Hand-over note: corded robotic pool cleaner

I visited a maker of pool equipment that sells to households through pool shops. It wants a cleaner that scrubs and filters both the floor and the tiled walls, up to the waterline. It expects to sell 5,000 a year.

**Given**
- Its poolside supply: 24 V, 150 W, with steering commands from a handset.
- Its floating cable: 18 m long, 11 mm thick, two 1.5 mm² power cores and a signal core.
- Its carton: 760 x 540 x 315 mm inside, for cleaner and cable.

**In the water**
- Pools to 15 m long and 3 m deep; sealed to IP68 at that depth.
- At least 15 m³/h through the filter, which stops grains of 200 µm.
- Room for 2 kg of wet debris.
- At least 10 m/min, steerable both ways.
- Chlorine, salt and strong sun.

**In people's hands**
- One person empties it at the pool's edge, without tools and without turning it over.
- At most 13 kg dry, without the cable. It drains by itself when lifted.
- People lift it full of water, or haul it up by its cable: 220 N on the carrying point, and 220 N on the cable. Someone will also grab it by the side: 110 N. Lifting out a full filter takes 30 N.
- Children play near it: no opening at the water outlet wider than 5.5 mm.

**Money**
Works cost of 300 euros at most, without supply and cable, with tools written off over three years.

**The maker**
It has an assembly hall, a test tank and a small toolroom. Its usual suppliers do castings, sheet metal, electronics, machining, plastics, rubber, textiles, extrusions, springs and surface treatment.

The designer's answer:

## What the cable leaves for the motors

The supply gives 150 / 24 = 6.25 A. The cable's two cores have about 0.43 Ω (36 m x 0.0175 / 1.5, plus contacts). I allow 3.5 A for the pump and 0.6 A for each of two drives, 4.7 A in all. That loses 2 V, so normal work is done at 22 V. The board holds the sum to 6 A by chopping the pump.

Lifting is the worst load: 11.6 kg is 114 N, and trapped water brings it to the 220 N asked.

## Where pump, filter and motors sit

| Choice | Taken | Rejected, and why |
|---|---|---|
| Filter | Two baskets, lifted out of the top, one each side of a central pump | A bag under the floor: the robot must be turned over. One large basket: the pump moves about 100 mm off the middle, and of 10 N of thrust only 10 x 87 / 374 = 2.3 N reaches the far roller |
| Steering | One motor a side | One motor for both sides: it can't run them apart |
| Drive to rollers | One toothed belt a side | Gears: 191 mm between axes, less pitch radii of 29 and 32, leaves 130 mm to fill with more gears, in sandy water |
| Dry space | One box for three motors and the board | Three sealed housings: more lids, glands and wet leads |

The gear motors lie in line across the box, with the pump motor upright between them. 103 + 2 + 70 + 2 + 103 = 280 mm, which sets the width of the hull. Everything round the box floods.

## Holding on to a wall

The propeller is 62 mm across with a pitch of 90 mm. I estimate 19 m³/h at 22 V. Through the 2,890 mm² round its hub that is 1.8 m/s, and the reaction is 5.3 kg/s x 1.8 = 10 N towards the wall.

Closed-cell foam in handle and bumper brings the weight under water down to an estimated 5 N. Drag in climbing adds about 3 N. The rollers therefore need a friction of 0.8, more for the cable's drag and less for whatever suction under the floor adds. PVA foam rings on the rollers are there for wet tile. This is the design's least certain point.

## Rollers and belts

Rollers are 100 mm over fins and foam. The motors give 3 N m at 50 rpm on 24 V. With both at their rating about 21.5 V arrive, so some 45 rpm. Through 36 and 40 teeth that is 40 rpm, or 12.7 m/min.

Two motors at 3 N m push with 2 x 3 x 40 / 36 / 0.05 = 133 N, against some 8 N plus the cable's drag. Grip sets the limit, so the rollers slip long before the motors stall.

At 3 N m the belt carries 3 / 0.0286 = 105 N; at the 5 N m peak, 175 N. A tension of 90 N in each run keeps the slack side just tight. Two idlers on eccentric bushes set it, and radial teeth hold the setting. The output shaft has a ball bearing inboard of the pulley and an acetal sleeve outboard, so the belt's pull doesn't hang on the gear motor.

## Keeping three metres of water out

At 3 m the water presses with 30 kPa. On the box's lid that is 0.286 x 0.084 x 30,000 = 720 N, in the direction that closes it. Sixteen screws squeeze a 3 mm gasket to 2.25 mm.

The pump shaft runs in two twin-lip seals, in an aluminium housing piloted on the motor. This also carries the motor's heat through the roof: an estimated 21 W x 0.6 K/W = 13 K above the water. Each drive has one twin-lip seal.

## Water through the baskets

Two inlets of 150 x 25 mm give 7,500 mm². The hull is the suction chamber, so slits round lids and hood let water bypass the filter. Ledges cut them to about 1,100 mm². With clean mesh, 19 x 7,500 / 8,600 = 16.6 m³/h goes through the baskets. Their 180 µm cloth has some 0.1 m² of open windows. Rubber flaps shut the inlets when flow stops, and two more in the floor drain the hull on lifting.

## Handle, bumper and cable

A fixed handle would stand 461 mm high, against a carton of 315. It therefore folds by 88° either way. Each pivot takes 110 N. Where grip meets shoulder, that gives up to 110 x 0.115 = 12.7 N m, carried by two webs under each cap.

The cable enters under an arch in the bumper, passes two clamps on braced saddles and loops over into its gland. A pull stops at the clamps.

## Materials and processes

Moulds pay at this volume. To hold the cost, one mould serves both sides or both ends: side covers, baskets, lids and bails. All three motors are brushed, which is cheaper than brushless and will wear out sooner.

| Pieces | Material | Process |
|---|---|---|
| Hood, grille, bumper, covers, handle, bails | ASA, for sun | Injection moulding; handle's screw holes drilled |
| Chassis, baskets, panels, roller tubes, pivot plates | ABS | Injection moulding; baskets and panels over their mesh |
| Motor box, its lid, drive caps, propeller | PP-GF30, stiff and takes up little water | Injection moulding; bearing seats bored |
| Lids, shroud | PC, clear | Injection moulding |
| Pulleys, hubs, sleeves, bushes, sliders, catches, bail pins, knobs, centre supports, pivot guides | Acetal, runs wet | Injection moulding |
| Idlers; cable clamps | HDPE; PA6 | Injection moulding |
| Brushes | TPE | Injection moulding |
| Drain flaps; gasket | Silicone; NBR | Compression moulding |
| Inlet flaps; mesh | Silicone; polyester | Die cutting |
| Floats; foam rings | Closed-cell foam; PVA foam | Moulded; cut from tube |
| Output shafts, pivot pins; axles | 316 stainless | Turned; sawn and chamfered |
| Motor and pump plates | 304 stainless | Stamped |
| Seal housing | 6061-T6 | Turned, hard anodised |
| Control board; slider springs | FR4; 316 stainless | Etched and soldered; coiled |

Bought: motors, belts, bearings, seals, O-rings, gland, grommet, desiccant, plugs, sockets, screws and nuts.

## Wiring, assembly and service

One board sits on the box's lid. Power, pump, motor and sensor plugs differ, so none fits a socket of another kind. The leads have loops long enough to plug them in with the lid held 120 mm off.

1. Build each drive on its cap; the shaft seal goes in once the shaft is locked.
2. Fit pump and drives to the box, plug in, close and leak-test it.
3. Add propeller, shroud and clamps. Fit drain flaps and the rollers' centre supports to the chassis, then screw the box into it.
4. Add pivot plates, bumper, hood and baskets.
5. Add rollers, belts and side covers, set the belts, then pin on the handle.

Four screws open a side cover to reach a belt. A motor or board repair opens the sealed box, which then needs another leak test.

## Against the brief

| Target | Verdict |
|---|---|
| 24 V, 150 W | Met: 4.7 A at work, held to 6 A |
| IP68 at 3 m | To be tested |
| Pools to 15 m long | To be tested: from an end, 15 + 3 m uses up the whole cable, so the supply belongs beside the middle of a long side |
| Walls to the waterline | To be tested; needs friction near 0.8, plus the cable's share. If the foam rings grip less on wet tile, the floats must grow |
| 15 m³/h filtered | To be tested; estimate 16.6 clean, less what flaps and mesh hold back, and less as mesh clogs; sealing the slits would win back part of the other 2.4 |
| 200 µm | Missed: the cloth is 180 µm, but flow can press a basket's panel some 0.3 mm off its seat, which lets 0.2 mm grains by; slit water is unfiltered. Before release the seat needs a soft lip, still to be designed, that follows the panel across that gap, and the slits round lids and hood need seals, not drawn yet either |
| 2 kg of debris | To be tested, 1 kg a basket |
| 10 m/min, steerable | Met on the floor: 12.7; on walls less by slip, to be tested |
| Emptying | Met: fold the handle away, press a catch, swing the bail, lift, draw two sliders and open the panel |
| 13 kg | Met: 11.6 |
| Drains itself | To be tested |
| Carton | Met: about 500 x 456 x 251 folded; 260 mm of length left for cable, whose 18 m coil up in 23 turns, about 305 across and 55 thick, which fits standing on edge |
| 220 N on handle and cable, 110 N at side, 30 N on basket | To be tested; handle webs and cable saddles estimated under 20 MPa |
| Outlet under 5.5 mm | Met: under 5 |
| Chlorine, salt, sun | To be tested; seals and brushes wear first |
| 300 euros | Not costed; shared moulds, brushed motors and a single dry box serve it. Parts, assembly and tools, these spread over 15,000 cleaners, have to be priced before release |

design.py (build123d, millimetres) builds the pieces and their assembly, and ends with product, the parts list, where each made piece names the folder of its shop programs. Its other words: bodies: what moves as one, the first standing still; joins: how the copies of a body hold; joints: a tree, each at 0 in the pose drawn; after: joints that move first; holds_by: the pair that keeps a setting, or hand, or load; stops: copies that meet at the end of a range; couples: gears, screws, belts and cables; rolls: how it runs on the floor; springs: their two ends; cables: drawn only; order: each copy with the way it comes from, and how far; show: about six seconds of the product at work; comes_out: pulls right out; along: threaded on before the wire is fixed; limbs: a latch, tab or flap that bends as part of its piece; carries: the load of its use; yearly: how many are made in a year; spec: the ratings, loads, sizes and flows of such a product; turn: leaves its place by turning; drives: what moves each axis. Part 1 of 4:

FILE: design.py
"""Corded, wall-climbing robotic pool cleaner: two belt-driven split rollers, a central pump and two top-loading filter baskets.
x lies along the rollers and y is the way of travel. Pieces that occur twice are drawn for the right side or the rear."""

import math
from bisect import bisect
from functools import cache
from itertools import accumulate

from build123d import *


HULL_WALL = 4  # the chassis
WALL = 3  # hood, bumper and covers
THIN = 2.5  # lids and baskets
DRAFT, LEAST_DRAFT = 0.75, 0.6
STEP_LEAN = 5  # from a mould's pull, where its parting steps and steel shuts on steel
PILOT = {2.9: 2.3, 3.5: 2.8, 4.2: 3.3}  # core holes of the thread-forming screws
CLEAR = {2.9: 3.2, 3: 3.4, 3.5: 3.9, 4: 4.5, 4.2: 4.6}
COARSE = {3.5: 4.2, 4.2: 5}  # clearance holes that lie far apart, after ISO 273 coarse
SOCKET_SLOT = 0.8  # the travel of a post in its slotted socket
RIB_R = 1  # at the roots of ribs; corners between walls have half the wall

# Rollers
ROLLER_Y, ROLLER_Z, ROLLER_R = 187, 50, 50
AXLE_D, AXLE_L, AXLE_CHAMFER = 8, 421, 0.8
TUBE_D, TUBE_X = 68, (6.5, 170)
TUBE_KEY_W, TUBE_KEY_H, KEY_HEADROOM = 3, 1, 0.6  # the keyway clears the gate's vestige on the key
DOG_W, DOG_L, SPIGOT_L = 12, 8, 12
BRUSH_X, BRUSH_SKIN = (5, 168), 3
FINS, FIN_T, FIN_SLITS = 14, 1.8, (30, 72)
RIB_X, RIB_L, RIB_H, RIB_T, RIB_ANGLE = (13, 29, 45, 61, 77, 92, 162), 15, 7.5, 1.6, 42
TAB_X, TAB_SIZE = (21, 37, 53, 69, 85), (7, 4, 4)
FOAM_X, FOAM_T, FOAM_STRETCH = (100, 156), 6, 1.5
SUPPORT_D, SUPPORT_T, SUPPORT_SCREWS_Z = 74, 7, (38, 62)

# Belt drives; teeth to ISO 17396 T5, which bears reverse bending from 15 teeth and round back idlers from 30
BELT_PITCH, BELT_TEETH, BELT_X = 5, 200, (176.5, 199.5)
BELT_BACK, BELT_LAND, BELT_TOOTH = 1, 0.42, (1.32, 0.89, 1.2)  # tooth: half root, half tip, depth
BELT_RIBS, BELT_RIB_W, BELT_RIB_H = 66, 3.5, 0.8
DRIVE_Z, DRIVE_TEETH, ROLLER_TEETH = 90, 36, 40
TOOTH_DRAFT = 0.5  # the pulleys have the standard's size in the middle of the belt
IDLER_POST_Y, IDLER_Z, IDLER_D, IDLER_HUB_D = 56, 90, 44, 23
THRUST_RING = (23.6, 20)  # round each upper boss of the side cover; it keeps the idler on its bush: outside and inside
# Each idler turns on an eccentric bush. With the cover on, its hexagon is turned until the belt has 90 N, and the cover's screw then draws it into its teeth.
# From where they are drawn, a belt's two bushes take up 4.4 mm or give 1.4
BUSH_X, BUSH_D, BUSH_OFFSET, BUSH_HEX = (167.9, 171.4, 201), 17.6, 1.2, 27  # foot, shoulder and end
BUSH_TEETH, BUSH_TOOTH_H, BUSH_TOOTH_R = 24, 0.7, (8.5, 12.5)
IDLER_Y = IDLER_POST_Y + BUSH_OFFSET
PULLEY_X, PULLEY_FLANGE_D = (170.5, 176, 200), 74
SLEEVE_X, SLEEVE_D, SLEEVE_FLANGE_D = (200.4, 202, 211), 13, 67

# Side covers
COVER_X, COVER_RIM_X, COVER_ROOF_X = 214, 202, 179
COVER_END_Y, COVER_END_R, COVER_BOTTOM, COVER_HUMP, COVER_HUMP_Y, COVER_EDGE_R = 184.5, 37.5, 17, 132, 124, 10
COVER_ROOF_Y = 194
COVER_SCREWS = [(s * y, z) for s in (1, -1) for y, z in ((IDLER_POST_Y, IDLER_Z), (96.5, 39))]
POST_D, POST_X = 12, 202.5  # the posts' tips stand in slots of the cover's bosses; these point at the drive's axis, and centre the cover on it however it shrinks

# Hood: ellipses along the way of travel, which fall away towards the sides
HOOD_TOP, HOOD_HALF, HOOD_CENTRE_Z, HOOD_Z = 250.5, 168, 140, 152
HOOD_CROWN = [(0, 0), (60, 1.7), (116, 6.5), (135, 9.5), (150, 15), (161, 23), (168, 33), (171.5, 43), (173.5, 55)]  # x, fall
HOOD_END_FALL = 0.4  # share of the fall at front and rear
ARCH_Z, ARCH_Y = 214, 148
OUTLET_D, OUTLET_Z, GRILLE_SCREW_X = 66, 221, 38.5
HOOD_SCREWS, HOOD_SEAT_Z, HOOD_WELL_D = (146, 113), 181, 13.3  # in wells that open in the floor, clear of the rollers
DIMPLE_AT, DIMPLE_D = (136, 143, 189.5), 7
LID_X, LID_Y, LID_R, LID_FRONT = 116.5, 52, 58.5, 148
LID_VENTS, LID_VENT_D = (9, 69), 2.5
BAIL_X, BAIL_Y, BAIL_Z, BAIL_END_R, BAIL_LOW = (116.7, 128.5), 97, 213.5, 8, 169
BAIL_GRIP_T, BAIL_GRIP_Y = 5, 140
BAIL_TAIL, BAIL_PIN_D = (82, 221, 3.5), 6  # the tail locks under the hood: y, z, radius
BAIL_PIN_SEAT = 115.3  # where the pin's barb catches
BAY_Y = 87  # where the bail's recess ends
CATCH_W, CATCH_Z, CATCH_PEG_X, CATCH_PEG_D, CATCH_LEG_W = 38, 185.5, 12, 3.5, 16
CATCH_POCKET = (4.6, 0.7)  # in its underside, over the gate's vestige on the bail
CATCH_HOOK = [(14.4, 1.2), (16.2, 1.2), (16.3, -4.6), (19.9, -5.4), (19.9, -6), (19.2, -14), (17.7, -14), (17.4, -7.2), (14.6, -6.6)]  # leg, barb and ramp
STAKE_D, STAKE_T = 5.2, 0.9  # the heads of the catch's pegs
CLIP_X, CLIP_Z, SIDE_CLIP, CLIP_W = (-76, 0, 76), 183, (72, 223), 12
CLIP_RECESS = (142.5, 0.7)  # in the lid above each front clip: where it starts, and its depth
GAP, CLOSE_GAP = 0.7, 0.4  # round lids and bails, and between them
# The hull is the pump's suction chamber, so lid and bail lie on ledges: their slits and the hood's rim leave some 1100 mm2, beside 7500 of inlet
LEDGE_GAP, LEDGE_T, LEDGE_FROM = 0.15, 2.4, (123.5, 101.7, 171.6)  # the bail's ledge begins at this x and y, and ends at this z
LEDGE_END = Plane((0, LEDGE_FROM[1], 217), z_dir=(0, 1, math.tan(math.radians(STEP_LEAN))))  # its upper end leans, from where it leaves the skin
LID_LEDGE_Y, LID_SEAT_Z = 53.9, 227.85

# Bumper ring
BUMPER_X, BUMPER_Y, BUMPER_R = 201, 192, 70  # its middle line
BUMPER_W, BUMPER_Z, BUMPER_UP, BUMPER_DOWN, BUMPER_RISE = 39, 150, 25, 13, 10
SCOOP_X, SCOOP_IN, SCOOP_DOWN = 56, 11, 3
BUMPER_VENTS, VENT_D = [(71.5, 186.5), (179, 161), (201.5, 58)], 4
BUMPER_SCREWS = [(112, BUMPER_Y), (BUMPER_X, 115)]  # the top's bosses stand in slots that point at the ring's middle
LUG_X, LUG_Y, LUG_Z, TAB_T = 175.8, 78, 146.5, 4.5

# Handle, with heights from its pivot
PIVOT_Z, HANDLE_LEAN = 198, 3
EYE_X, EYE_D, EYE_H, EYE_T = (174, 184), 32, 17, 5
HANDLE_HALF = (9.5, 0.016, 0.068)  # half its thickness at the pivot's middle, and its growth with x and with height
# Sections: inner point, outer point, depth to the widest line, inner edge radius, fullness of the outside
HANDLE_ARM = [(174.8, 16, 189, 16, 9, 4, 0.8), (175.8, 34, 196, 27, 11, 4.5, 0.8), (183, 50, 205, 42, 13, 5, 0.7), (191.5, 68, 214, 63, 11.5, 5.5, 0.6),
              (195, 95, 220, 94, 11.5, 6, 0.5), (193, 128, 223, 129, 14, 7, 0.5), (188, 162, 225.5, 170, 19, 8, 0.5), (183, 179, 227.5, 211, 28, 9, 0.5),
              (178.5, 187, 225, 246, 40, 9, 0.4), (174, 191.5, 209, 258.5, 35, 9, 0.3), (165, 196, 180, 263, 30, 9, 0.3), (140, 200, 143, 263, 25, 9, 0.3),
              (103, 202, 103, 258, 16.5, 9, 0.3)]
HANDLE_RAMP = (64, 206, 64, 237, 10, 9, 0.6)
HANDLE_GRIP, GRIP_HALF = (44, 210.5, 44, 234.5, 10, 8, 0.6), 15
HANDLE_SEAM = [(185.5, 18), (188.5, 33), (197, 46), (205, 63), (209, 90), (210, 130), (209.5, 180), (208.5, 219),
               (202, 226), (171, 229), (140, 228), (110, 223), (85, 218), (75, 231), (62, 238)]
HANDLE_SCREWS, HANDLE_SCREW_L, WELL_D = [(32, 179.5), (92, 202.5), (176, 207.5)], 13, 6.5  # height, and x of the head's seat
WELL_CONE = 0.32  # the head bears this deep in the drill's cone
HANDLE_R = 0.8  # inside the frame
HANDLE_WALL, CAP_SLANT = 2.8, 35  # the cap leaves its mould, and slides on, at this angle
SPINE_Y, SPINE_T = 14.4, (4.2, 1.6)  # webs in the shoulders: place, and thickness at root and tip
SPINE_TOP = [(44.5, 238), (61, 238), (72, 231.5), (125, 230.9), (186, 186)]  # x and height
INLAY_ENDS, INLAY_X, INLAY_T = ((78, 3.5), (222, 15)), 222, 1.1  # height and radius of each end
KNOB_D, KNOB_X, KNOB_RIBS = 22, (184.7, 214), 12
PIN_X, PIN_THREAD, PIN_D, PIN_HEAD_D = (152.5, 166, 184.7, 211), 6, 10, 15  # tip, shoulder, head, end
FRICTION_RING, RING_GROOVE_X = (7, 2), (180, 182.7)  # an O-ring in each pin drags lightly in the handle's eye
GUIDE_X, GUIDE_Y, GUIDE_H = 173.8, 42, 20

# Chassis, with its sizes at the ledge over the rollers
HULL_X, HULL_Y, HULL_R, TUB_Y, TUB_R = 167.6, 165, 27, 131, 12
FLOOR_Z, LEDGE_Z = 16, 106
HULL_RIBS_X, HULL_RIBS_Y, RIB_WALL = (32, 64), (52, 78), 2.2  # under the motor box, and up the side walls
SLOT_W = 32  # takes the drive's nose and the cable
PLATE_Y, PLATE_SCREWS, CABLE_HOLE = 32, [(s * 24, z) for s in (1, -1) for z in (PIVOT_Z, 135)], (148.5, 25)
NUT_SLOT, NUT_WALL = (10.2, 7.3), 2.4  # takes the pivot's ISO 7040 M6 nut from above: width and depth
INLET_X, INLET_Y, INLET_Z = 75, (84, 109), 12
DRAIN_AT, DRAIN_D = (132, -72), 54

# Baskets
BASKET_X, BASKET_Y, BASKET_Z, BASKET_TOP = 113.6, (56, 123, 145), (25, 113, 123), 245  # half the width at the top; back, lower front, upper front; floor and step
CHIMNEY_X, CHIMNEY_Y, CHIMNEY_Z = 81, (70, 115), 52
FLAP_T, FLAP_PEGS_X, FLAP_PEG_Y, FLAP_PEG_D, FLAP_HOLE_D = 2, (-60, -20, 20, 60), 76, 4, 3.4
SIDE_WINDOWS = [[(73, 60), (113, 60), (113, 124), (73, 124)], [(73, 131), (134, 131), (134, 186), (104, 201), (73, 208)]]
FRONT_WINDOW_X, FRONT_WINDOW_Z = (3, 102), (131, 171)
MESH_T, MESH_LAP = 0.5, 3  # woven 180 micron polyester, drawn as a closed sheet
PANEL_Y, PANEL_Z = (58.6, 61.5, 64), (27.8, 226)  # rim, face and back; foot and top
HINGE_AT, HINGE_R, SILL_Z = (61.3, 30.5), 2.7, 34
PEG_D, PEG_FLATS, PEG_RELEASE = 5, 2.6, 70  # the panel's pegs pass their slots only at this angle
PANEL_RIB_GAP, PANEL_RIB_T = 0.2, 1.8  # from the motor box's fins
FRAME_T, FRAME_R = 4, 0.9  # at its foot, and the radius in its corners
FRAME_OPENING = [(-103.5, SILL_Z), (103.5, SILL_Z), (106, PANEL_Z[1] - 6), (-106, PANEL_Z[1] - 6)]
PANEL_LIP = (0.45, 1.3, 3.5)  # stands in that opening as a baffle behind the panel's seat, with room for both mouldings' scatter: play, thickness, height
PANEL_WINDOWS, PANEL_WINDOW, PANEL_BAR, PANEL_WINDOW_Z = (3, 2), (63, 76), 5, 120
SLIDER_X, SLIDER_Z, SLIDER_H, SLIDER_T, SLIDER_SCREW_X, SLIDER_TRAVEL = (62, 108, 113), 212, 12, 3.6, 86, 4
SPRING_D, SPRING_WIRE, SPRING_COILS, SPRING_FREE, SPRING_FITTED = 3.8, 0.45, 12, 19, 15

# Motor box
BOX_X, BOX_Y, BOX_R, BOX_WALL = 143, 42, 8, 3.5
BOX_Z, SHOULDER_Z, TOWER_Z, TOWER_X, TOWER_R = 42, 128, 176.5, 43, 6
FLANGE_T, FLANGE_OUT, FLANGE_SCREW_OUT = 4, 10.5, 5.5
BOX_SCREWS = [(x, s * (BOX_Y + FLANGE_SCREW_OUT)) for s in (1, -1) for x in (-118, -59, 0, 59, 118)] + [(s * 144.5, t * 43.5) for s in (1, -1) for t in (1, -1)]
END_SCREWS = [(s * (BOX_X + FLANGE_SCREW_OUT), 0) for s in (1, -1)]
BOX_FEET = (96, BOX_Y + FLANGE_SCREW_OUT)
GASKET_W, GASKET_H, GROOVE_W, GROOVE_H = 2.8, 3, 4, 2.25
LID_RIB_H, LID_RIB_T, LID_RIBS_X = 6, 3, (-112, -80, -48, -16, 16, 48, 80, 112)
FIN_X, FIN_Y, FIN_TOP, FIN_W = (PANEL_WINDOW[0] + PANEL_BAR) / 2, 55.7, 169.5, 4.2  # the mesh panel's ribs lean on the fins
FIN_R, FLANGE_R, BOSS_R = 1.5, 1.2, 0.8  # at their roots; more would leave a lump where fin, wall and flange meet
COLLAR_X, COLLAR_D, CAP_SCREW, CAP_T = 152, 60, 28.5, 4
O_RING = (62, 2)
GLAND_X, CLAMP_X, CLAMP_SCREW_Y, CLAMP_BORE, CLAMP_PILOT = 66, (123, 136), 12, 9.8, 18
CHEEK_X, CHEEK_T = (93, 141), 3.8  # they brace the cable's saddles along its pull
CABLE_D, CABLE_BEND, CABLE_SLOPE, CABLE_OUT_Z = 11, 34, 38, 140.5
SACHET, SACHET_X = (36, 54, 10), -110
BOARD_SIZE, BOARD_Z, BOARD_HOLES = (170, 62, 1.6), 49, (80, 26)

# Drives and pump
GEAR_MOTOR_X, GEAR_MOTOR_D, GEAR_MOTOR_L = 140, 42, (40, 56, 7)  # its face stands so that the whole set screw lands on the shaft's flat; gearbox, can, Hall sensor
GEAR_MOTOR_BOSS, GEAR_MOTOR_PCD, GEAR_MOTOR_SHAFT = (25, 2.5), 35, (8, 22, 7, 16)  # shaft: diameter, length, over the flat, length of the flat
PLATE_T, MOTOR_PLATE_D, MOTOR_PLATE_PCD = 2, 58, 50
SHAFT_X, SHAFT_D = (144.5, 154, 200.2, 210), (19, 12, 8)  # head, body, journal
SHAFT_SHOULDER_D, SHAFT_LAND_D = 15.5, 11.94  # the bearing slides over the seal's land
SHAFT_FLAT, SHAFT_FLAT_X, SHAFT_BORE_L, SET_SCREW_X, SET_SCREW = 4.5, 173.4, 20, 149, (5, 6)
SHAFT_RAMP_R = 8  # the flats run out in this radius, which spares the seal's lips
MOTOR_TURN, KEY_NOTCH_W = 45, 7  # the set screw is tightened last, through a notch between the motor's posts
BEARING_PRESS = 0.04
BEARING, DRIVE_SEAL, DRIVE_SEAL_X, NOSE_X, NOSE_D = (12, 24, 6), (12, 22, 7), 162, 170, 31
PUMP_Z, PUMP_D, PUMP_L, PUMP_PCD, PUMP_BOSS = 165.5, 70, 92, 48, (24, 2)
PUMP_SHAFT, PUMP_SEAL = ((8, 188), (6, 204), 2.5), (8, 19, 7)  # two steps, and the flat from the axis
PUMP_CONE = (6.4, 3)  # leads the seals onto the shaft, to DIN 3760: small end and length
HOUSING_FLANGE, HOUSING_D, HOUSING_TOP, HOUSING_LIP = (58, 2.5), 32, 183.6, (8.6, 2)  # flange: diameter and thickness; lip over the seals: bore and thickness
HOUSING_RING, HOUSING_GROOVE, ROOF_BORE_Z = (28, 2), (28.9, 173.3, 176), (170.5, 177.5)  # groove: root, from and to
PUMP_PLATE_Z, PUMP_SEAL_Z = PUMP_Z + HOUSING_FLANGE[1], [HOUSING_TOP - HOUSING_LIP[1] - PUMP_SEAL[2] * k for k in (1, 2)]
PUMP_PLATE, TOWER_SCREWS = (70, 62), (30, 26)
PROPELLER_D, PROPELLER_HUB_D, PROPELLER_TOP = 62, 13, 211.5
BLADES, BLADE_Z, BLADE_ARC, BLADE_T = 3, (190, 209), 76, (5, 1.9)  # a pitch of 90, for 20 m3/h; upright thickness at root and tip
SHROUD_Z, GRILLE_VANES = (190, 213.7), 12
GRILLE_RINGS, GRILLE_BAR = (15.3, 21.1, 26.9), 1.3  # they leave slots under 5 wide, which stop a child's finger

# Plugs on the board: JST VH for power, JST XH for the Hall sensors
VH, XH = (3.96, 8.5, 9.4, 16.5), (2.5, 5.8, 7, 9.8)  # pitch, depth, height of the socket, height with the plug
VH_HOLE_D = 1.7
POWER_AT, PUMP_AT, MOTOR_AT, SENSOR_AT = (62, 24), (-46, -24), [(46, -24), (-46, 24)], [(63, -24), (-63, 24)]  # right, then left
POWER_WAYS, PUMP_WAYS, MOTOR_WAYS = 3, 4, 2  # no plug fits a socket of another kind
LOOP_X = 116  # every lead runs out to here and back, so that it is plugged with the lid held 120 off the box


def tan(degrees):
    return math.tan(math.radians(degrees))


def four(x, y):
    return [(x, y), (-x, y), (-x, -y), (x, -y)]


def upright(angle):
    """The plane through z whose own x points along angle."""
    c, s = math.cos(math.radians(angle)), math.sin(math.radians(angle))
    return Plane((0, 0, 0), (c, s, 0), (s, -c, 0))


def post(d, start, end, draft=DRAFT):
    """A round boss or core pin along z: d across at start, and slimmer by its draft towards end."""
    slim = d / 2 - abs(end - start) * tan(draft)
    with BuildPart() as part:
        with BuildSketch(Plane.XZ):
            Polygon((0, start), (d / 2, start), (slim, end), (0, end), align=None)
        revolve(axis=Axis.Z)
    return part.part


def pad(x0, x1, y0, y1, start, end, r=0, draft=DRAFT):
    """A rectangular rib, lug or pocket along z: of full size at start, and slimmer by its draft towards end."""
    with BuildPart() as part:
        with BuildSketch(Plane.XY.offset(start)):
            with Locations(((x0 + x1) / 2, (y0 + y1) / 2)):
                RectangleRounded(x1 - x0, y1 - y0, r) if r else Rectangle(x1 - x0, y1 - y0)
        extrude(amount=end - start, taper=draft)
    return part.part


def turned(*profile):
    """A body of revolution about z, from (radius, z) corners."""
    with BuildPart() as part:
        with BuildSketch(Plane.XZ):
            Polygon(*profile, align=None)
        revolve(axis=Axis.Z)
    return part.part


def pilot(screw, mouth, end):
    """The core hole of a thread-forming screw, with its lead-in."""
    r, way = PILOT[screw] / 2, math.copysign(1, end - mouth)
    return turned((0, mouth), (r + 0.45, mouth), (r + 0.04, mouth + 0.5 * way), (r + 0.04 - abs(end - mouth) * tan(LEAST_DRAFT), end), (0, end))


def lead_in(d, mouth, way, size=0.5):
    """The chamfer at the mouth of a bore that runs on along way."""
    return turned((0, mouth), (d / 2 + size, mouth), (d / 2 - 0.1, mouth + way * (size + 0.1)), (0, mouth + way * (size + 0.1)))


def ring(outer, inner, start, end, draft=DRAFT):
    """A wall about z, which thins from start to end."""
    lean = abs(end - start) * tan(draft)
    return turned((inner / 2, start), (outer / 2, start), (outer / 2 - lean, end), (inner / 2 + lean, end))


def slotted_socket(d, mouth, end, at, about, lead=0.3):
    """Takes a post of another moulding: d wide, with a lead-in, and drawn out along the line from about to at."""
    way = math.copysign(1, end - mouth)
    with BuildPart() as part:
        for width, depth, taper in ((d, end - mouth, 0), (d + 2 * lead, way * (lead + 0.1), 45)):
            with BuildSketch(Plane((*at, mouth), (at[0] - about[0], at[1] - about[1], 0), (0, 0, way))):
                SlotCenterToCenter(SOCKET_SLOT, width)
            extrude(amount=abs(depth), taper=taper)
    return part.part


def notches(body, where=lambda at: True, longer=0):
    """The edges in which two faces make a sharp inside corner, chosen by their middles and their length."""
    sides = {}
    for face in body.faces():
        for edge in face.edges().filter_by(lambda edge: edge.length > longer and where(edge @ 0.5)):
            sides.setdefault(edge, []).append((face.normal_at(edge @ 0.5), edge % 0.5))
    return ShapeList(edge for edge, ((normal, way), *other) in sides.items() if other and normal.cross(other[0][0]).dot(way) < -0.5)


def in_frame(frame, body):
    """The body as a piece of its own, with the axes of its mould."""
    with BuildPart() as part:
        add(frame.inverse() * body)
    return part.part


def evenly(rows, count):
    """Rows at even steps, on curves that pass through the given ones and never overshoot them."""
    steps = [math.dist(a[:4], b[:4]) for a, b in zip(rows, rows[1:])]
    rates = [[(v - u) / h for u, v in zip(a, b)] for a, b, h in zip(rows, rows[1:], steps)]
    slopes = [rates[0], *([2 * p * q / (p + q) if p * q > 0 else 0 for p, q in zip(a, b)] for a, b in zip(rates, rates[1:])), rates[-1]]
    run, out = [0, *accumulate(steps)], []
    for i in range(count):
        s = run[-1] * i / (count - 1)
        k = min(bisect(run, s), len(steps)) - 1
        t, h = (s - run[k]) / steps[k], steps[k]
        out.append([(1 + 2 * t) * (1 - t) ** 2 * a + t * (1 - t) ** 2 * h * p + t * t * (3 - 2 * t) * b + t * t * (t - 1) * h * q
                    for a, b, p, q in zip(rows[k], rows[k + 1], slopes[k], slopes[k + 1])])
    return out


# ---------------------------------------------------------------- hood, lids and bails

@cache
def dome(depth=0):
    """The hood's outer body, or what lies deeper than depth under its skin."""
    crown = Edge.make_spline([Vector(x, fall) for x, fall in HOOD_CROWN], tangents=[(1, 0), (0.12, 1)])
    rows = []
    for share in (0.18, 0.35, 0.5, 0.62, 0.71, 0.78, 0.84, 0.88, 0.92, 0.96, 1):
        at, way = crown @ share, crown % share
        slope = HOOD_END_FALL * way.Y / way.X
        rows.append((at.X - depth * way.Y, HOOD_HALF - HOOD_END_FALL * at.Y + depth * (slope * way.Y - math.hypot(1, slope)),
                     HOOD_TOP - HOOD_CENTRE_Z - at.Y - depth * way.X))
    rows = [(-x, a, b) for x, a, b in rows[::-1]] + [(0, HOOD_HALF - depth, HOOD_TOP - HOOD_CENTRE_Z - depth)] + rows
    with BuildPart() as body:
        for x, a, b in rows:
            with BuildSketch(Plane.YZ.offset(x)):
                with Locations((0, HOOD_CENTRE_Z)):
                    Ellipse(a, b)
        loft()
    return body.part


@cache
def under_hood(reach=260):
    """All that lies below the hood's rim, which arches up at both sides."""
    with BuildPart() as body:
        with BuildSketch(Plane.YZ):
            with BuildLine():
                ThreePointArc((-ARCH_Y, HOOD_Z), (0, ARCH_Z), (ARCH_Y, HOOD_Z))
                Polyline((ARCH_Y, HOOD_Z), (reach, HOOD_Z), (reach, -60), (-reach, -60), (-reach, HOOD_Z), (-ARCH_Y, HOOD_Z))
            make_face()
        extrude(amount=reach, both=True)
    return body.part


def bay_outline(grow):
    """The opening for a lid and its bail."""
    lid, bail = LID_X + grow / 8, BAIL_X[1] + GAP + grow
    half = [(lid, LID_Y - grow / 2), (lid, BAY_Y - grow), (bail, BAY_Y - grow), (bail, 200)]
    with BuildSketch() as outline:
        Polygon(*half, *[(-x, y) for x, y in half[::-1]], align=None)
    return outline.sketch


@cache
def bay():
    with BuildPart() as body:
        extrude(Plane.XY.offset(HOOD_TOP + 5) * bay_outline(0.8), amount=BAIL_LOW - GAP - HOOD_TOP - 5, taper=LEAST_DRAFT)
    return body.part


def ledge_opening():
    x, _, z = LEDGE_FROM
    return pad(-x - 0.8, x + 0.8, 0, 200, HOOD_TOP + 1, z, draft=LEAST_DRAFT)


def bail_ledge():
    """A step under the bail's arms and grip, parted for the catch's leg"""
    (_, y, z), deep, wide = LEDGE_FROM, BAIL_GRIP_T + LEDGE_GAP, BAIL_X[1] + GAP + 0.8 + LEDGE_T
    with BuildPart() as ledge:
        add(pad(-wide, wide, y - 2, 200, HOOD_TOP, BAIL_LOW - GAP - LEDGE_T, draft=LEAST_DRAFT))
        split(bisect_by=LEDGE_END)
        add(dome(WALL / 2), mode=Mode.INTERSECT)
        add(dome(deep + LEDGE_T), mode=Mode.SUBTRACT)
        add(bay() - dome(deep), mode=Mode.SUBTRACT)
        add(ledge_opening(), mode=Mode.SUBTRACT)
        add(pad(-CATCH_LEG_W / 2 - 0.8, CATCH_LEG_W / 2 + 0.8, 0, 200, HOOD_Z, z + 1), mode=Mode.SUBTRACT)
    return ledge.part


def make_hood():
    seat, nut = LID_SEAT_Z, plate_x(PIVOT_Z) - NUT_SLOT[1] / 2
    with BuildPart() as hood:
        add(dome())
        add(dome(WALL), mode=Mode.SUBTRACT)
        add(under_hood(), mode=Mode.SUBTRACT)
        with BuildPart(mode=Mode.PRIVATE) as inside:
            add(post(OUTLET_D + 2 * THIN + 0.3, HOOD_TOP + 5, OUTLET_Z))  # outlet well
            with Locations((GRILLE_SCREW_X, 0), (-GRILLE_SCREW_X, 0)):
                add(post(8, HOOD_TOP + 5, OUTLET_Z))
            with Locations(*four(*HOOD_SCREWS)):
                add(post(8.8, HOOD_SEAT_Z + 33, HOOD_SEAT_Z))
            with PolarLocations(0, 2):  # a wall along each bay, and a finger that shuts each pivot nut in its slot
                add(pad(-LID_X - THIN, LID_X + THIN, LID_Y - 2.9, LID_Y + 0.3, HOOD_TOP, seat - LEDGE_T))
                add(pad(nut - 1.5, nut + 1.5, -4, 4, HOOD_TOP - 15, PIVOT_Z + 6.3))
            add(dome(WALL / 2), mode=Mode.INTERSECT)
        add(inside.part)
        with PolarLocations(0, 2):
            add(bay(), mode=Mode.SUBTRACT)
        with PolarLocations(0, 2):
            add([bail_ledge(), pad(1 - LID_X, LID_X - 1, LID_Y - 1, LID_LEDGE_Y, seat, seat - LEDGE_T)])
        with BuildPart(mode=Mode.SUBTRACT):
            for x, y in four(*DIMPLE_AT[:2]):
                add(Plane((x, y, DIMPLE_AT[2]), z_dir=(math.copysign(0.15, x), math.copysign(0.75, y), 0.6)) * Pos(0, 0, 1.2 * DIMPLE_D - 0.6) * Sphere(1.2 * DIMPLE_D, mode=Mode.PRIVATE))
        add(post(OUTLET_D + 0.2, HOOD_TOP + 6, OUTLET_Z - 1), mode=Mode.SUBTRACT)
        with Locations((GRILLE_SCREW_X, 0), (-GRILLE_SCREW_X, 0)):  # the screws' core holes run through, and let air out
            add(post(PILOT[2.9] + 0.1, OUTLET_Z, HOOD_TOP + 1, LEAST_DRAFT), mode=Mode.SUBTRACT)
        with BuildPart(mode=Mode.SUBTRACT):
            with Locations(*four(*HOOD_SCREWS)):
                add(pilot(4.2, HOOD_SEAT_Z, HOOD_SEAT_Z + 30))
            add(dome(WALL / 2), mode=Mode.INTERSECT)
        fillet(notches(hood, lambda at: at.Z > LID_SEAT_Z + 1, 100), LEDGE_T / 2)  # roots of the walls and the well
        fillet(notches(hood, lambda at: abs(at.Y) > LEDGE_FROM[1] + 8 and CATCH_LEG_W < abs(at.X) < BAIL_X[1] + 6), RIB_R)  # over and under the bails' ledges
    return hood.part


def lid_zone(x, r):
    """Between the bail's arms, as far as its grip sweeps."""
    with BuildPart() as body:
        with BuildSketch(Plane.YZ):
            with Locations((BAIL_Y, BAIL_Z)):
                Circle(r)
        extrude(amount=x, both=True)
    return body.part


def lid_room(gap=0):
    """What the lid's skirt leaves free for the basket's rim."""
    x = BASKET_X + 0.9 - gap
    return pad(-x, x, BASKET_Y[0] - 1 + gap, BASKET_Y[2] + 0.45 - gap, CLIP_Z - 7, HOOD_TOP, draft=LEAST_DRAFT)


def lid_hollow(gap=0):
    """That room under the lid's skin, rounded where the skirt meets it."""
    with BuildPart() as body:
        add(lid_room(gap))
        add(dome(THIN + gap), mode=Mode.INTERSECT)
        fillet(body.faces().sort_by(SortBy.AREA)[-1].edges(), THIN / 2 - gap)
    return body.part


def under_skirt():
    """All that lies below the skirt, which is cut back round the bail's pivot."""
    with BuildPart() as body:
        with BuildSketch(Plane.YZ):
            Polygon((0, 100), (200, 100), (200, CLIP_Z - 5), (LID_FRONT - 6, CLIP_Z - 5), (BAIL_Y + 7, BAIL_Z - 4), (BAIL_Y + 6, BAIL_Z + 6), (BAIL_Y - 6, BAIL_Z + 6),
                    (BAIL_Y - 7, BAIL_Z + 2), (SIDE_CLIP[0] - 9, SIDE_CLIP[1] - 5), (BASKET_Y[0] + 1, PANEL_Z[1] + 2), (0, PANEL_Z[1] + 2), align=None)
        extrude(amount=HULL_X, both=True)
    return body.part


def make_lid():
    with BuildPart() as lid:
        add(pad(-LID_X, LID_X, LID_Y - 0.4, 170, BAIL_LOW, HOOD_TOP + 1, draft=LEAST_DRAFT))
        add(dome(), mode=Mode.INTERSECT)
        add(lid_zone(LID_X + 1, LID_R) + pad(-HULL_X, HULL_X, 0, LID_FRONT, BAIL_LOW, BAIL_Z, draft=0), mode=Mode.INTERSECT)
        add(lid_hollow(), mode=Mode.SUBTRACT)
        add(under_skirt(), mode=Mode.SUBTRACT)
        with Locations(*[(x, LID_FRONT - 1, CLIP_Z + 0.4) for x in CLIP_X]):  # windows of the clips
            Box(CLIP_W + 1, 6, 4, mode=Mode.SUBTRACT)
        with Locations(*[(s * LID_X, SIDE_CLIP[0], SIDE_CLIP[1] + 0.4) for s in (1, -1)]):
            Box(8, CLIP_W + 1, 4, mode=Mode.SUBTRACT)
        with BuildPart(mode=Mode.SUBTRACT):  # recesses that mark the clips
            add([pad(x - CLIP_W / 2, x + CLIP_W / 2, CLIP_RECESS[0], 160, BAIL_Z, CLIP_Z + 3) for x in CLIP_X])
            add(dome(CLIP_RECESS[1]), mode=Mode.SUBTRACT)
        with Locations(*four(*LID_VENTS)[:2]):  # air leaves the basket here as the robot sinks
            add(post(LID_VENT_D + 0.3, HOOD_TOP, HOOD_TOP - 20), mode=Mode.SUBTRACT)
    return lid.part


def catch_plane():
    """Lies on the middle of the bail's band, with y running down the band."""
    a, b, z = HOOD_HALF, HOOD_TOP - HOOD_CENTRE_Z, CATCH_Z - HOOD_CENTRE_Z
    y = a * math.sqrt(1 - (z / b) ** 2)
    return Plane((0, y, CATCH_Z), (1, 0, 0), (0, y / a ** 2, z / b ** 2))


def make_bail():
    inner = BAIL_X[0] + 60 * tan(LEAST_DRAFT)
    with BuildPart() as bail:
        add(pad(-HULL_X, HULL_X, BAIL_TAIL[0], 170, BAIL_LOW, HOOD_TOP + 1, draft=0))
        add(catch_plane() * pad(-BAIL_X[1], BAIL_X[1], -100, 40, 1, -60, draft=LEAST_DRAFT), mode=Mode.INTERSECT)
        lid = lid_zone(BAIL_X[1], LID_R + CLOSE_GAP) + pad(-BAIL_X[1], BAIL_X[1], BAIL_Y, LID_FRONT + GAP, BAIL_LOW - 1, BAIL_Z, draft=0)
        add(lid & catch_plane() * pad(-inner, inner, -100, 40, -60, 1, draft=LEAST_DRAFT), mode=Mode.SUBTRACT)
        add(dome(), mode=Mode.INTERSECT)
        add(dome(BAIL_GRIP_T), mode=Mode.SUBTRACT)
        hollow = catch_plane() * pad(2.4 - BAIL_X[1], BAIL_X[1] - 2.4, -61, 40, -60, 1, draft=LEAST_DRAFT) & pad(-HULL_X, HULL_X, 0, BAIL_GRIP_Y, BAIL_LOW, HOOD_TOP, draft=0)
        add(dome(WALL) & hollow, mode=Mode.SUBTRACT)  # the arms are hollow inside the rim that lies on the hood's ledge
        add(pad(-HULL_X, HULL_X, 0, BAIL_Y - 4, BAIL_LOW, HOOD_TOP, draft=0) - dome(WALL + 2 * LEDGE_GAP), mode=Mode.SUBTRACT)  # a tongue runs on under the hood and shuts the recess
        with BuildPart(mode=Mode.PRIVATE) as cheek:  # stiffens the arm and carries eye and tail
            with BuildSketch(Plane.YZ.offset(BAIL_X[0])):
                Polygon((BAIL_Y - 3, BAIL_Z - 7.4), (124, 196), (147, BAIL_LOW + 3), (165, BAIL_LOW + 3), (165, 240), (BAIL_Y - 4, 240), (BAIL_Y - 4, BAIL_Z), align=None)
                with Locations((BAIL_Y, BAIL_Z)):
                    Circle(BAIL_END_R)
                with BuildLine():
                    Polyline((BAIL_Y - 2, BAIL_Z + 7), (BAIL_TAIL[0], BAIL_TAIL[1] + BAIL_TAIL[2] + 1), BAIL_TAIL[:2], (BAIL_TAIL[0] - 2, BAIL_TAIL[1] - 2.8), (BAIL_Y - 4.5, BAIL_Z - 6), close=True)
                make_face()
                with Locations(BAIL_TAIL[:2]):
                    Circle(BAIL_TAIL[2] - 0.1)
            extrude(amount=4.5, dir=(1, 0, 0))
            add(catch_plane() * pad(BAIL_X[0] + 0.05, BAIL_X[0] + 4, -100, 40, 0, -60, draft=LEAST_DRAFT), mode=Mode.INTERSECT)
            add(dome(WALL / 2), mode=Mode.INTERSECT)
        add(cheek.part)
        add(cheek.part.mirror(Plane.YZ))
        with BuildSketch(Plane.YZ):
            with Locations((BAIL_Y, BAIL_Z)):
                Circle(BAIL_PIN_D / 2)
        extrude(amount=BAIL_X[1], both=True, mode=Mode.SUBTRACT)
        with Locations(catch_plane()):
            with Locations((CATCH_PEG_X, 1), (-CATCH_PEG_X, 1)):
                add([post(CATCH_PEG_D + 0.1, -WALL, 1, 0), post(STAKE_D + 0.8, -2 * WALL, -WALL)], mode=Mode.SUBTRACT)
        add(pad(-CATCH_LEG_W / 2 - 0.8, CATCH_LEG_W / 2 + 0.8, 140, 175, BAIL_LOW - 1, BAIL_LOW + 5.6, draft=2), mode=Mode.SUBTRACT)  # for the catch's leg
    return in_frame(catch_plane().location, bail.part)


def make_catch(staked=True):
    """Pressed at its lower edge, the leaf draws its barb from behind the hood; on closing, the barb's ramp rides over the hood's edge. Its pegs are heat-staked in the bail."""
    w, leg = CATCH_W / 2, CATCH_LEG_W / 2
    head = post(STAKE_D, -WALL, -WALL - STAKE_T, 0) if staked else post(CATCH_PEG_D, -WALL, -WALL - STAKE_T * (STAKE_D / CATCH_PEG_D) ** 2, 0)
    with BuildPart() as catch:
        add(pad(-w, w, -3, 3.5, 0, 2.2, draft=1))
        add(pad(-w + 0.1, w - 0.1, -2.9, -0.4, 2.2, 5, r=1, draft=3))  # finger lip
        add(pad(-w + 0.1, w - 0.1, 3, 16.2, 1.2, 2.2, draft=0))  # leaf
        with Locations((CATCH_PEG_X, 1), (-CATCH_PEG_X, 1)):
            add([post(CATCH_PEG_D, 0, -WALL, 0), head])
        with BuildPart(mode=Mode.PRIVATE) as hook:  # leg and barb
            with BuildSketch(Plane.YZ):
                Polygon(*CATCH_HOOK, align=None)
            extrude(amount=leg, both=True)
            add(pad(-leg, leg, 10, 22, 1.2, -16), mode=Mode.INTERSECT)
        add(hook.part)
        add(post(CATCH_POCKET[0], 0, CATCH_POCKET[1], 10), mode=Mode.SUBTRACT)
    return catch.part


def make_bail_pin():
    """Along z, which is x in the basket. Snaps through the basket's boss from inside; the bail turns on its split end"""
    r, head, barb_at, end = BAIL_PIN_D / 2 - 0.1, basket_x(BAIL_Z) - THIN - 0.06, BAIL_PIN_SEAT + 0.05, BAIL_X[0] + 4.4
    with BuildPart() as pin:
        add(turned((0, head - 2), (r + 1.4, head - 2), (r + 1.5, head), (r, head), (r, end - 0.5), (r - 0.5, end), (0, end)))
        with Locations((0.5, 0), (-0.5, 0)):  # barbs, no wider than the shank
            add(turned((0, barb_at), (r, barb_at), (r, barb_at + 0.3), (r - 0.6, barb_at + 1.3), (0, barb_at + 1.3)))
        add(pad(-1.1, 1.1, -6, 6, end, head + 0.2, draft=2.5), mode=Mode.SUBTRACT)
    return pin.part


def make_grille():
    r, low = OUTLET_D / 2, SHROUD_Z[1] + 0.3
    with BuildPart() as grille:
        with PolarLocations(0, GRILLE_VANES):
            add(pad(8, r, -GRILLE_BAR / 2, GRILLE_BAR / 2, low + 2, OUTLET_Z + 6))
        add([ring(2 * at + GRILLE_BAR, 2 * at - GRILLE_BAR, low + 2, OUTLET_Z + 6) for at in GRILLE_RINGS])
        add([post(20, low + 2, OUTLET_Z + 6), ring(2 * r + 8, 2 * r - 1.6, low + 2, OUTLET_Z + 6)])  # hub and rim
        fillet(notches(grille), GRILLE_BAR / 2)
        add(ring(2 * r + 8, 2 * r - 1.6, low + 2, low))
        add(turned((0, low), (r + 2.2, low), (r + 2.3, OUTLET_Z), (r - 0.6, OUTLET_Z), (10, OUTLET_Z + 4), (0, OUTLET_Z + 4)), mode=Mode.INTERSECT)  # domed
        add(turned((0, OUTLET_Z + 4), (9.8, OUTLET_Z + 4), (9.7, OUTLET_Z + 4.5), (6, OUTLET_Z + 6), (0, OUTLET_Z + 6.5)))  # the hub's cap
        add(turned((0, low), (7.6, low), (7.4, OUTLET_Z + 3.2), (0, OUTLET_Z + 4.3)), mode=Mode.SUBTRACT)
        fillet(notches(grille, lambda at: math.hypot(at.X, at.Y) < 8), RIB_R)
        with PolarLocations(0, 2):
            add(pad(r, GRILLE_SCREW_X + 4.5, -4.5, 4.5, OUTLET_Z, OUTLET_Z - THIN, r=3))
        with Locations((GRILLE_SCREW_X, 0), (-GRILLE_SCREW_X, 0)):
            add(post(CLEAR[2.9], OUTLET_Z - THIN, OUTLET_Z, 0), mode=Mode.SUBTRACT)
    return grille.part


# ---------------------------------------------------------------- bumper

def bumper_seam(y):
    """Height of the joint between the bumper's halves, which arches over the cable."""
    run = BUMPER_Y - BUMPER_R
    return BUMPER_Z + BUMPER_RISE * (1 + math.cos(math.pi * min(abs(y) / run, 1))) / 2


def bumper_section(wall, scoop=0.0):
    """Across the ring, outward along x, with the seam at y = 0."""
    out, inner = BUMPER_W / 2 - wall, -BUMPER_W / 2 + wall + scoop * SCOOP_IN
    up, down, mid = BUMPER_UP - wall - scoop * SCOOP_DOWN, BUMPER_DOWN - wall, (out + inner) / 2
    with BuildSketch() as section:
        with BuildLine():
            Bezier((out, -1), (out - 0.3, 0.78 * up), (mid + 0.6 * (out - mid), 1.22 * up), (mid + 0.6 * (inner - mid), 1.22 * up), (inner + 0.3, 0.78 * up), (inner, -1))
            Bezier((inner, -1), (inner + 0.6, -0.9 * down), (mid + 0.6 * (inner - mid), -1.15 * down), (mid + 0.6 * (out - mid), -1.15 * down), (out - 0.6, -0.9 * down), (out, -1))
        make_face()
    return section.sketch


@cache
def bumper_ring(wall=0):
    run_x, run_y = BUMPER_X - BUMPER_R, BUMPER_Y - BUMPER_R
    across_end = lambda x: Plane((x, BUMPER_Y, BUMPER_Z), (0, 1, 0), (1, 0, 0))
    across_side = lambda y: Plane((BUMPER_X, y, bumper_seam(y)), (1, 0, 0), (0, -1, 0))
    with BuildPart() as half:
        loft([across_end(SCOOP_X * k / 5) * bumper_section(wall, (1 + math.cos(math.pi * k / 5)) / 2) for k in range(-5, 6)])  # finger scoop at the catch
        extrude(across_end(SCOOP_X) * bumper_section(wall), amount=run_x - SCOOP_X, dir=(1, 0, 0))
        extrude(across_end(-SCOOP_X) * bumper_section(wall), amount=run_x - SCOOP_X, dir=(-1, 0, 0))
        revolve(across_end(run_x) * bumper_section(wall), Axis((run_x, run_y, 0), (0, 0, -1)), 90)
        loft([across_side(run_y * k / 6) * bumper_section(wall) for k in range(-6, 7)])
        revolve(across_side(-run_y) * bumper_section(wall), Axis((run_x, -run_y, 0), (0, 0, -1)), 90)
    with BuildPart() as ring:
        with PolarLocations(0, 2):
            add(half.part)
    return ring.part


@cache
def under_seam(lift=0):
    run = BUMPER_Y - BUMPER_R
    with BuildPart() as body:
        with BuildSketch(Plane.YZ):
            with BuildLine():
                Spline(*[(run * k / 6, bumper_seam(run * k / 6) + lift) for k in range(-6, 7)], tangents=[(1, 0), (1, 0)])
                Polyline((run, BUMPER_Z + lift), (300, BUMPER_Z + lift), (300, 50), (-300, 50), (-300, BUMPER_Z + lift), (-run, BUMPER_Z + lift))
            make_face()
        extrude(amount=300, both=True)
    return body.part


def make_bumper_top():
    screws = [at for xy in BUMPER_SCREWS for at in four(*xy)]
    with BuildPart() as top:
        add(bumper_ring())
        add(bumper_ring(WALL), mode=Mode.SUBTRACT)
        add(under_seam(), mode=Mode.SUBTRACT)
        with Locations(*screws):
            add(post(7.6, BUMPER_Z + BUMPER_UP - 2, BUMPER_Z - 1.5))
            add(pilot(3.5, BUMPER_Z - 1.5, BUMPER_Z + BUMPER_UP - 5), mode=Mode.SUBTRACT)
        with Locations(*[at for xy in BUMPER_VENTS for at in four(*xy)]):  # the air round the floats leaves here
            add(post(VENT_D, BUMPER_Z + 45, BUMPER_Z + 10), mode=Mode.SUBTRACT)
    return top.part


def make_bumper_bottom():
    screws, low = [at for xy in BUMPER_SCREWS for at in four(*xy)], BUMPER_Z - BUMPER_DOWN
    with BuildPart() as bottom:
        add(bumper_ring())
        for x, y in four(LUG_X, LUG_Y):  # tabs on the chassis's lugs
            add(pad(*sorted((x - math.copysign(6, x), x + math.copysign(13, x))), y - 11, y + 11, LUG_Z + TAB_T, LUG_Z, r=3))
        add(bumper_ring(WALL), mode=Mode.SUBTRACT)
        add(under_seam(), mode=Mode.INTERSECT)
        with Locations(*screws):
            add(post(12, low + 1.8, BUMPER_Z))
            add(post(7.6, low - 1, BUMPER_Z - 4), mode=Mode.SUBTRACT)
            add(post(COARSE[3.5], low, BUMPER_Z, 0), mode=Mode.SUBTRACT)
        add([slotted_socket(7.3, BUMPER_Z, BUMPER_Z - 1.5, at, (0, 0)) for at in screws], mode=Mode.SUBTRACT)
        with Locations(*four(LUG_X, LUG_Y)):
            add(post(CLEAR[4.2], LUG_Z, LUG_Z + TAB_T, 0), mode=Mode.SUBTRACT)
        with Locations(*four(BUMPER_VENTS[0][0], BUMPER_Y)):  # drains
            add(post(2 * VENT_D, low - 1, low + 6), mode=Mode.SUBTRACT)
    return bottom.part


def make_bumper_float():
    """Closed-cell foam in the rear half of the ring. With the floats the robot weighs some 5 N under water, and its rollers hold on a wall"""
    with BuildPart() as foam:
        add(bumper_ring(WALL + 0.4))
        split(bisect_by=Plane.XZ.offset(-0.5), keep=Keep.BOTTOM)
        with Locations(*[(s * x, y) for x, y in BUMPER_SCREWS for s in (1, -1)]):
            add(post(14, BUMPER_Z - BUMPER_DOWN, BUMPER_Z + BUMPER_UP), mode=Mode.SUBTRACT)
    return foam.part


# ---------------------------------------------------------------- side covers

def cover_outline(inset):
    top, low = ROLLER_Z + COVER_END_R, ROLLER_Z - COVER_END_R
    with BuildSketch() as outline:
        with BuildLine():
            ThreePointArc((-COVER_HUMP_Y, top), (0, COVER_HUMP), (COVER_HUMP_Y, top))
            for s in (1, -1):
                Line((s * COVER_HUMP_Y, top), (s * COVER_END_Y, top))
                ThreePointArc((s * COVER_END_Y, top), (s * (COVER_END_Y + COVER_END_R), ROLLER_Z), (s * COVER_END_Y, low))
                Polyline((s * COVER_END_Y, low), (s * (COVER_END_Y - 16), low), (s * (COVER_END_Y - 32), COVER_BOTTOM))
            Line((32 - COVER_END_Y, COVER_BOTTOM), (COVER_END_Y - 32, COVER_BOTTOM))
        make_face()
        fillet(outline.vertices().filter_by(lambda v: abs(v.X) < COVER_END_Y - 1), 25)
        if inset:
            offset(amount=-inset)
    return outline.sketch


@cache
def cover_pan(wall=0):
    with BuildPart() as pan:
        extrude(Plane.YZ.offset(COVER_ROOF_X - 2) * cover_outline(wall - 0.4), amount=COVER_X - wall - COVER_ROOF_X + 2, dir=(1, 0, 0), taper=DRAFT)
        fillet(pan.faces().sort_by(Axis.X)[-1].edges(), COVER_EDGE_R - wall)
    return pan.part


@cache
def cover_opening():
    """What is open towards the chassis: only the roof reaches in over the belt."""
    roof_z = ROLLER_Z + COVER_END_R - 8
    half = [(ROLLER_Y - 4, COVER_ROOF_X), (COVER_ROOF_Y - 1.5, COVER_ROOF_X + 7), (COVER_ROOF_Y, COVER_RIM_X), (280, COVER_RIM_X), (280, 120)]
    with BuildPart() as body:
        with BuildSketch(Plane.XY.offset(-60)):
            Polygon(*[(x, y) for y, x in half], *[(x, -y) for y, x in half[::-1]], align=None)
        extrude(amount=260, dir=(0, 0, 1))
        add(pad(120, COVER_RIM_X, -280, 280, -60, roof_z, draft=0))
    return body.part


def make_side_cover():
    with BuildPart() as cover:
        add(cover_pan())
        add(cover_pan(WALL), mode=Mode.SUBTRACT)
        add(cover_opening(), mode=Mode.SUBTRACT)
        with Locations(Plane.YZ):
            with Locations(*COVER_SCREWS):
                add(post(POST_D + 3.6, COVER_X - 1, BUSH_X[2]))
                add(post(9.4, COVER_X, POST_X + THIN), mode=Mode.SUBTRACT)
                add(post(COARSE[4.2], POST_X, COVER_X, 0), mode=Mode.SUBTRACT)
            add([slotted_socket(post_d(POST_X) + 0.25, BUSH_X[2], POST_X, at, (0, DRIVE_Z)) for at in COVER_SCREWS], mode=Mode.SUBTRACT)
            with Locations((IDLER_POST_Y, IDLER_Z), (-IDLER_POST_Y, IDLER_Z)):
                add(ring(*THRUST_RING, COVER_X - 1, BUSH_X[2]))
            with Locations((ROLLER_Y, ROLLER_Z), (-ROLLER_Y, ROLLER_Z), (0, DRIVE_Z)):  # sockets of the sleeves
                add(post(SLEEVE_D + 4.4, COVER_X - 1, SLEEVE_X[1]))
                add(post(SLEEVE_D, SLEEVE_X[1], COVER_X - WALL, 0), mode=Mode.SUBTRACT)
                add(lead_in(SLEEVE_D, SLEEVE_X[1], 1), mode=Mode.SUBTRACT)
        fillet(notches(cover, lambda at: abs(at.X - COVER_X + WALL) < 0.1, math.pi * (SLEEVE_D + 1)), RIB_R)  # round the bosses
    return cover.part

# ---------------------------------------------------------------- handle

def handle_section(row, wall, half=None):
    xi, hi, xo, ho, widest, r, full = row
    way = Vector(xo - xi, 0, ho - hi).normalized()
    top, r = math.dist((xi, hi), (xo, ho)) - wall, max(r - wall, 1.6)
    rise = top - widest

    def side(s):
        return (half or HANDLE_HALF[0] + HANDLE_HALF[1] * (xi + s * way.X) + HANDLE_HALF[2] * (hi + s * way.Z)) - wall

    foot, wide = side(wall + r), side(widest)
    shoulder = (0.7 + 0.35 * full) * rise
    crown = (32 * rise - 10 * shoulder) / 20
    with BuildSketch() as section:
        with BuildLine():
            Bezier((wall + 0.4, r - foot), (wall - 0.4, 0), (wall + 0.4, foot - r))
            for s in (1, -1):
                Bezier((wall + 0.4, s * (foot - r)), (wall + 0.4 + 0.04 * r, s * (foot - 0.45 * r)), (wall + 0.45 * r, s * foot), (wall + r, s * foot))
                Line((wall + r, s * foot), (widest, s * wide))
            arc = [(widest, wide), (widest + shoulder, 0.97 * wide), (widest + crown, (0.5 + 0.3 * full) * wide)]
            Bezier(*arc, *[(s, -y) for s, y in arc[::-1]])
        make_face()
    return Plane((xi, 0, hi), way, way.cross(Vector(0, 1, 0))) * section.sketch


@cache
def handle_body(wall=0):
    """The right half of the handle, or the room inside it."""
    arm = [handle_section(row, wall) for row in evenly(HANDLE_ARM, 26)]
    middle = handle_section((0, HANDLE_GRIP[1], 0, *HANDLE_GRIP[3:]), wall * 1.2, GRIP_HALF)
    ramp, grip = handle_section(HANDLE_RAMP, wall), handle_section(HANDLE_GRIP, wall, GRIP_HALF)
    with BuildPart() as body:
        loft(arm)
        loft([arm[-1], ramp])
        loft([ramp, grip])
        loft([grip, middle])
    return body.part


@cache
def cap_zone(gap=0):
    """All that lies outside the seam between frame and cap."""
    seam = [(x + gap * (k < 8 or k > 11), h + gap * (k > 7 or k == 0)) for k, (x, h) in enumerate(HANDLE_SEAM)]
    with BuildPart() as body:
        with BuildSketch(Plane.XZ):
            with BuildLine():
                Spline(*seam[:8])
                RadiusArc(seam[7], seam[8], -7.5)
                Spline(*seam[8:13])
                Polyline(*seam[12:], (seam[-1][0], 330), (300, 330), (300, seam[0][1]), seam[0])
            make_face()
        extrude(amount=90, both=True)
    return body.part


def channel(inset):
    """The wedge between the handle's front and rear walls, from their widest line outward."""
    (half, per_x, per_h), line = HANDLE_HALF, []
    for xi, hi, xo, ho, widest, *_ in HANDLE_ARM[1:8]:
        line.append(Vector(xi, hi) + Vector(xo - xi, ho - hi).normalized() * (widest - 1))
    foot, (tip, low) = HANDLE_SEAM[0][1], HANDLE_SEAM[-3]
    with BuildPart() as body:
        with BuildSketch(Plane.XZ):
            Polygon((EYE_X[1] - 1, foot), *line, (line[-1].X - 2, low - 5), (tip, low - 1.5), (tip, 330), (300, 330), (300, foot), align=None)
        extrude(amount=60, both=True)
        for s in (1, -1):
            split(bisect_by=Plane((0, s * (half - inset), 0), z_dir=(per_x, -s, per_h)))
    return body.part


def spine():
    """The grip's side walls run on under the cap as two webs, which carry the lift across the notch of the seam"""
    (start, _), (end, low), (root, tip) = SPINE_TOP[0], SPINE_TOP[-1], SPINE_T
    with BuildPart() as webs:
        with BuildSketch(Plane.XY.offset(low)):
            with Locations((0, SPINE_Y), (0, -SPINE_Y)):
                Polygon((start, -root / 2), (end, -tip / 2), (end, tip / 2), (start, root / 2), align=None)
        extrude(amount=90)
        with BuildSketch(Plane.XZ):
            Polygon(*SPINE_TOP, (start, low), align=None)
        extrude(amount=30, both=True, mode=Mode.INTERSECT)
    return webs.part


def moulded_frame():
    r, (hub, face), foot = EYE_D / 2, EYE_X, HANDLE_ARM[0][1]
    with BuildPart() as frame:
        add(handle_body())
        add(handle_body(HANDLE_WALL) - pad(0, 300, -50, 50, 0, HANDLE_SEAM[0][1], draft=0), mode=Mode.SUBTRACT)
        add([cap_zone(), channel(HANDLE_WALL - 0.12)], mode=Mode.SUBTRACT)
        for s in (1, -1):
            split(bisect_by=Plane((0, 0, foot + 0.02), z_dir=(0, s * tan(1), 1)))
        with BuildPart(mode=Mode.PRIVATE) as bosses:
            for h, seat in HANDLE_SCREWS:
                with Locations(Plane.YZ * Pos(0, h)):
                    add(post(11.4, hub - 2, seat + WALL))
            add(spine())
            add(handle_body(HANDLE_WALL / 2), mode=Mode.INTERSECT)
        add(bosses.part)
        fillet(notches(frame, lambda at: abs(at.Y) < SPINE_Y + SPINE_T[0] / 2 and SPINE_TOP[1][0] + 4 < at.X < EYE_X[0] and 195 < at.Z < 212), HANDLE_R)  # roots of the webs
        fillet(notches(frame, lambda at: abs(at.Y) < 7 and at.Z < SPINE_TOP[-1][1], 30), HANDLE_R)  # and of the bosses
        with BuildPart(mode=Mode.PRIVATE) as eye:
            with BuildSketch(Plane.YZ.offset(face)):
                Circle(r)
                Polygon((-r + 0.05, 1), (r - 0.05, 1), (r - 2.2, EYE_H), (2.2 - r, EYE_H), align=None)
            extrude(amount=-EYE_T)
            for s in (1, -1):
                split(bisect_by=Plane((face - EYE_T + 0.02, 0, 0), z_dir=(1, s * tan(1), 0)))
        add(eye.part)
        with Locations(Plane.YZ):
            add(post(PIN_D + 6.5, face - 1, hub - 0.1))
            add([post(PIN_D + 0.4, face, hub - 1, LEAST_DRAFT), lead_in(PIN_D + 0.4, face, -1)], mode=Mode.SUBTRACT)
            for h, seat in HANDLE_SCREWS:
                with Locations((0, h)):
                    add(post(CLEAR[2.9] + 0.2, seat + WALL, hub - 3, LEAST_DRAFT), mode=Mode.SUBTRACT)
        mirror(about=Plane.YZ)
    return frame.part


def make_handle_frame():
    with BuildPart() as frame:
        add(moulded_frame())
        with PolarLocations(0, 2):  # the screws' wells are drilled from between the arms
            for h, seat in HANDLE_SCREWS:
                r, end = WELL_D / 2, seat - WELL_CONE
                add(Plane.YZ * Pos(0, h) * turned((0, EYE_X[0] - 3), (r, EYE_X[0] - 3), (r, end), (0, end + r / tan(59))), mode=Mode.SUBTRACT)
    return frame.part


CAP_FRAME = Rot(0, -CAP_SLANT, 0)


def inlay_zone(grow):
    (low, small), (high, large) = INLAY_ENDS
    with BuildPart() as body:
        with BuildSketch(Plane.YZ.offset(INLAY_X)):
            with BuildLine():
                Line((small + grow, low), (large + grow, high))
                ThreePointArc((large + grow, high), (0, high + large + grow), (-large - grow, high))
                Line((-large - grow, high), (-small - grow, low))
                ThreePointArc((-small - grow, low), (0, low - small - grow), (small + grow, low))
            make_face()
        extrude(amount=16, dir=(1, 0, tan(CAP_SLANT)), both=True)
    return body.part


def moulded_cap():
    grip, reach = HANDLE_SCREW_L - WALL, 24
    with BuildPart() as cap:
        add(handle_body())
        add(handle_body(HANDLE_WALL), mode=Mode.SUBTRACT)
        add(cap_zone(0.3), mode=Mode.INTERSECT)
        with BuildPart(mode=Mode.PRIVATE) as bosses:  # ribs that lean with the mould's draw
            for h, seat in HANDLE_SCREWS:
                for run in (0, reach):
                    with BuildSketch(Plane.YZ.offset(seat + WALL + run)):
                        with Locations((0, h + (run - grip / 2) * tan(CAP_SLANT))):
                            SlotCenterToCenter(grip * tan(CAP_SLANT), 5.5 + 3 * run * tan(LEAST_DRAFT), rotation=90)
                loft()
            add(handle_body(HANDLE_WALL - 0.8), mode=Mode.INTERSECT)
        add(bosses.part)
        with BuildPart(mode=Mode.SUBTRACT):  # recess
            add(inlay_zone(0.2))
            add(handle_body(INLAY_T + 0.04), mode=Mode.SUBTRACT)
    return cap.part


def make_handle_cap():
    with BuildPart() as cap:
        add(moulded_cap())
        for h, seat in HANDLE_SCREWS:  # drilled
            add(Plane.YZ * Pos(0, h) * post(PILOT[2.9], seat + WALL, seat + HANDLE_SCREW_L + 0.6, 0), mode=Mode.SUBTRACT)
    return in_frame(CAP_FRAME, cap.part)


def make_inlay():
    with BuildPart() as inlay:
        add(inlay_zone(0))
        add(handle_body(-0.15), mode=Mode.INTERSECT)
        add(handle_body(INLAY_T), mode=Mode.SUBTRACT)
    return in_frame(CAP_FRAME, inlay.part)


def float_slots():
    (end, low), half = SPINE_TOP[-1], SPINE_T[0] / 2 + 0.6
    return [pad(HANDLE_RAMP[0], end + 2, y - half, y + half, low - 20, SPINE_TOP[2][1] + 0.5, draft=LEAST_DRAFT) for y in (SPINE_Y, -SPINE_Y)]


def make_float():
    """Fills the handle's shoulder under the cap, and straddles the frame's webs"""
    with BuildPart() as foam:
        loft([handle_section(row, HANDLE_WALL + 0.25) for row in evenly(HANDLE_ARM, 26)[16:]])
        add(float_slots(), mode=Mode.SUBTRACT)
    return foam.part


def make_knob():
    r, (low, top) = KNOB_D / 2, KNOB_X
    with BuildPart() as knob:
        add(post(KNOB_D, low, top))
        fillet(knob.edges().group_by(Axis.Z)[-1], 2.5)
        with PolarLocations(r + 0.2, KNOB_RIBS):  # flutes
            add(post(3.2, top + 1, low + 2), mode=Mode.SUBTRACT)
        add(post(PIN_HEAD_D, low, PIN_X[3], 0), mode=Mode.SUBTRACT)  # moulded over the pin's knurled head
    return knob.part


def pivot_pin_profile():
    """From the tip, as (radius, z): thread, relief, journal, knurled head."""
    (tip, shoulder, head, end), m, j, k = PIN_X, PIN_THREAD / 2, PIN_D / 2, PIN_HEAD_D / 2
    return [(m - 0.7, tip), (m, tip + 0.7), (m, shoulder - 2), (m - 0.7, shoulder - 2), (m - 0.7, shoulder), (j - 0.5, shoulder), (j, shoulder + 0.5),
            (j, head), (k, head), (k, end)]


def make_pivot_pin():
    with BuildPart() as pin:
        with BuildSketch(Plane.XZ):
            Polygon((0, PIN_X[0]), *pivot_pin_profile(), (0, PIN_X[3]), align=None)
        revolve(axis=Axis.Z)
        add(ring(PIN_D + 1, FRICTION_RING[0], *RING_GROOVE_X, 0), mode=Mode.SUBTRACT)
    return pin.part


# ---------------------------------------------------------------- chassis

def hull_x(z):
    """The outer face of the chassis's side wall."""
    return HULL_X + (z - LEDGE_Z) * tan(DRAFT)
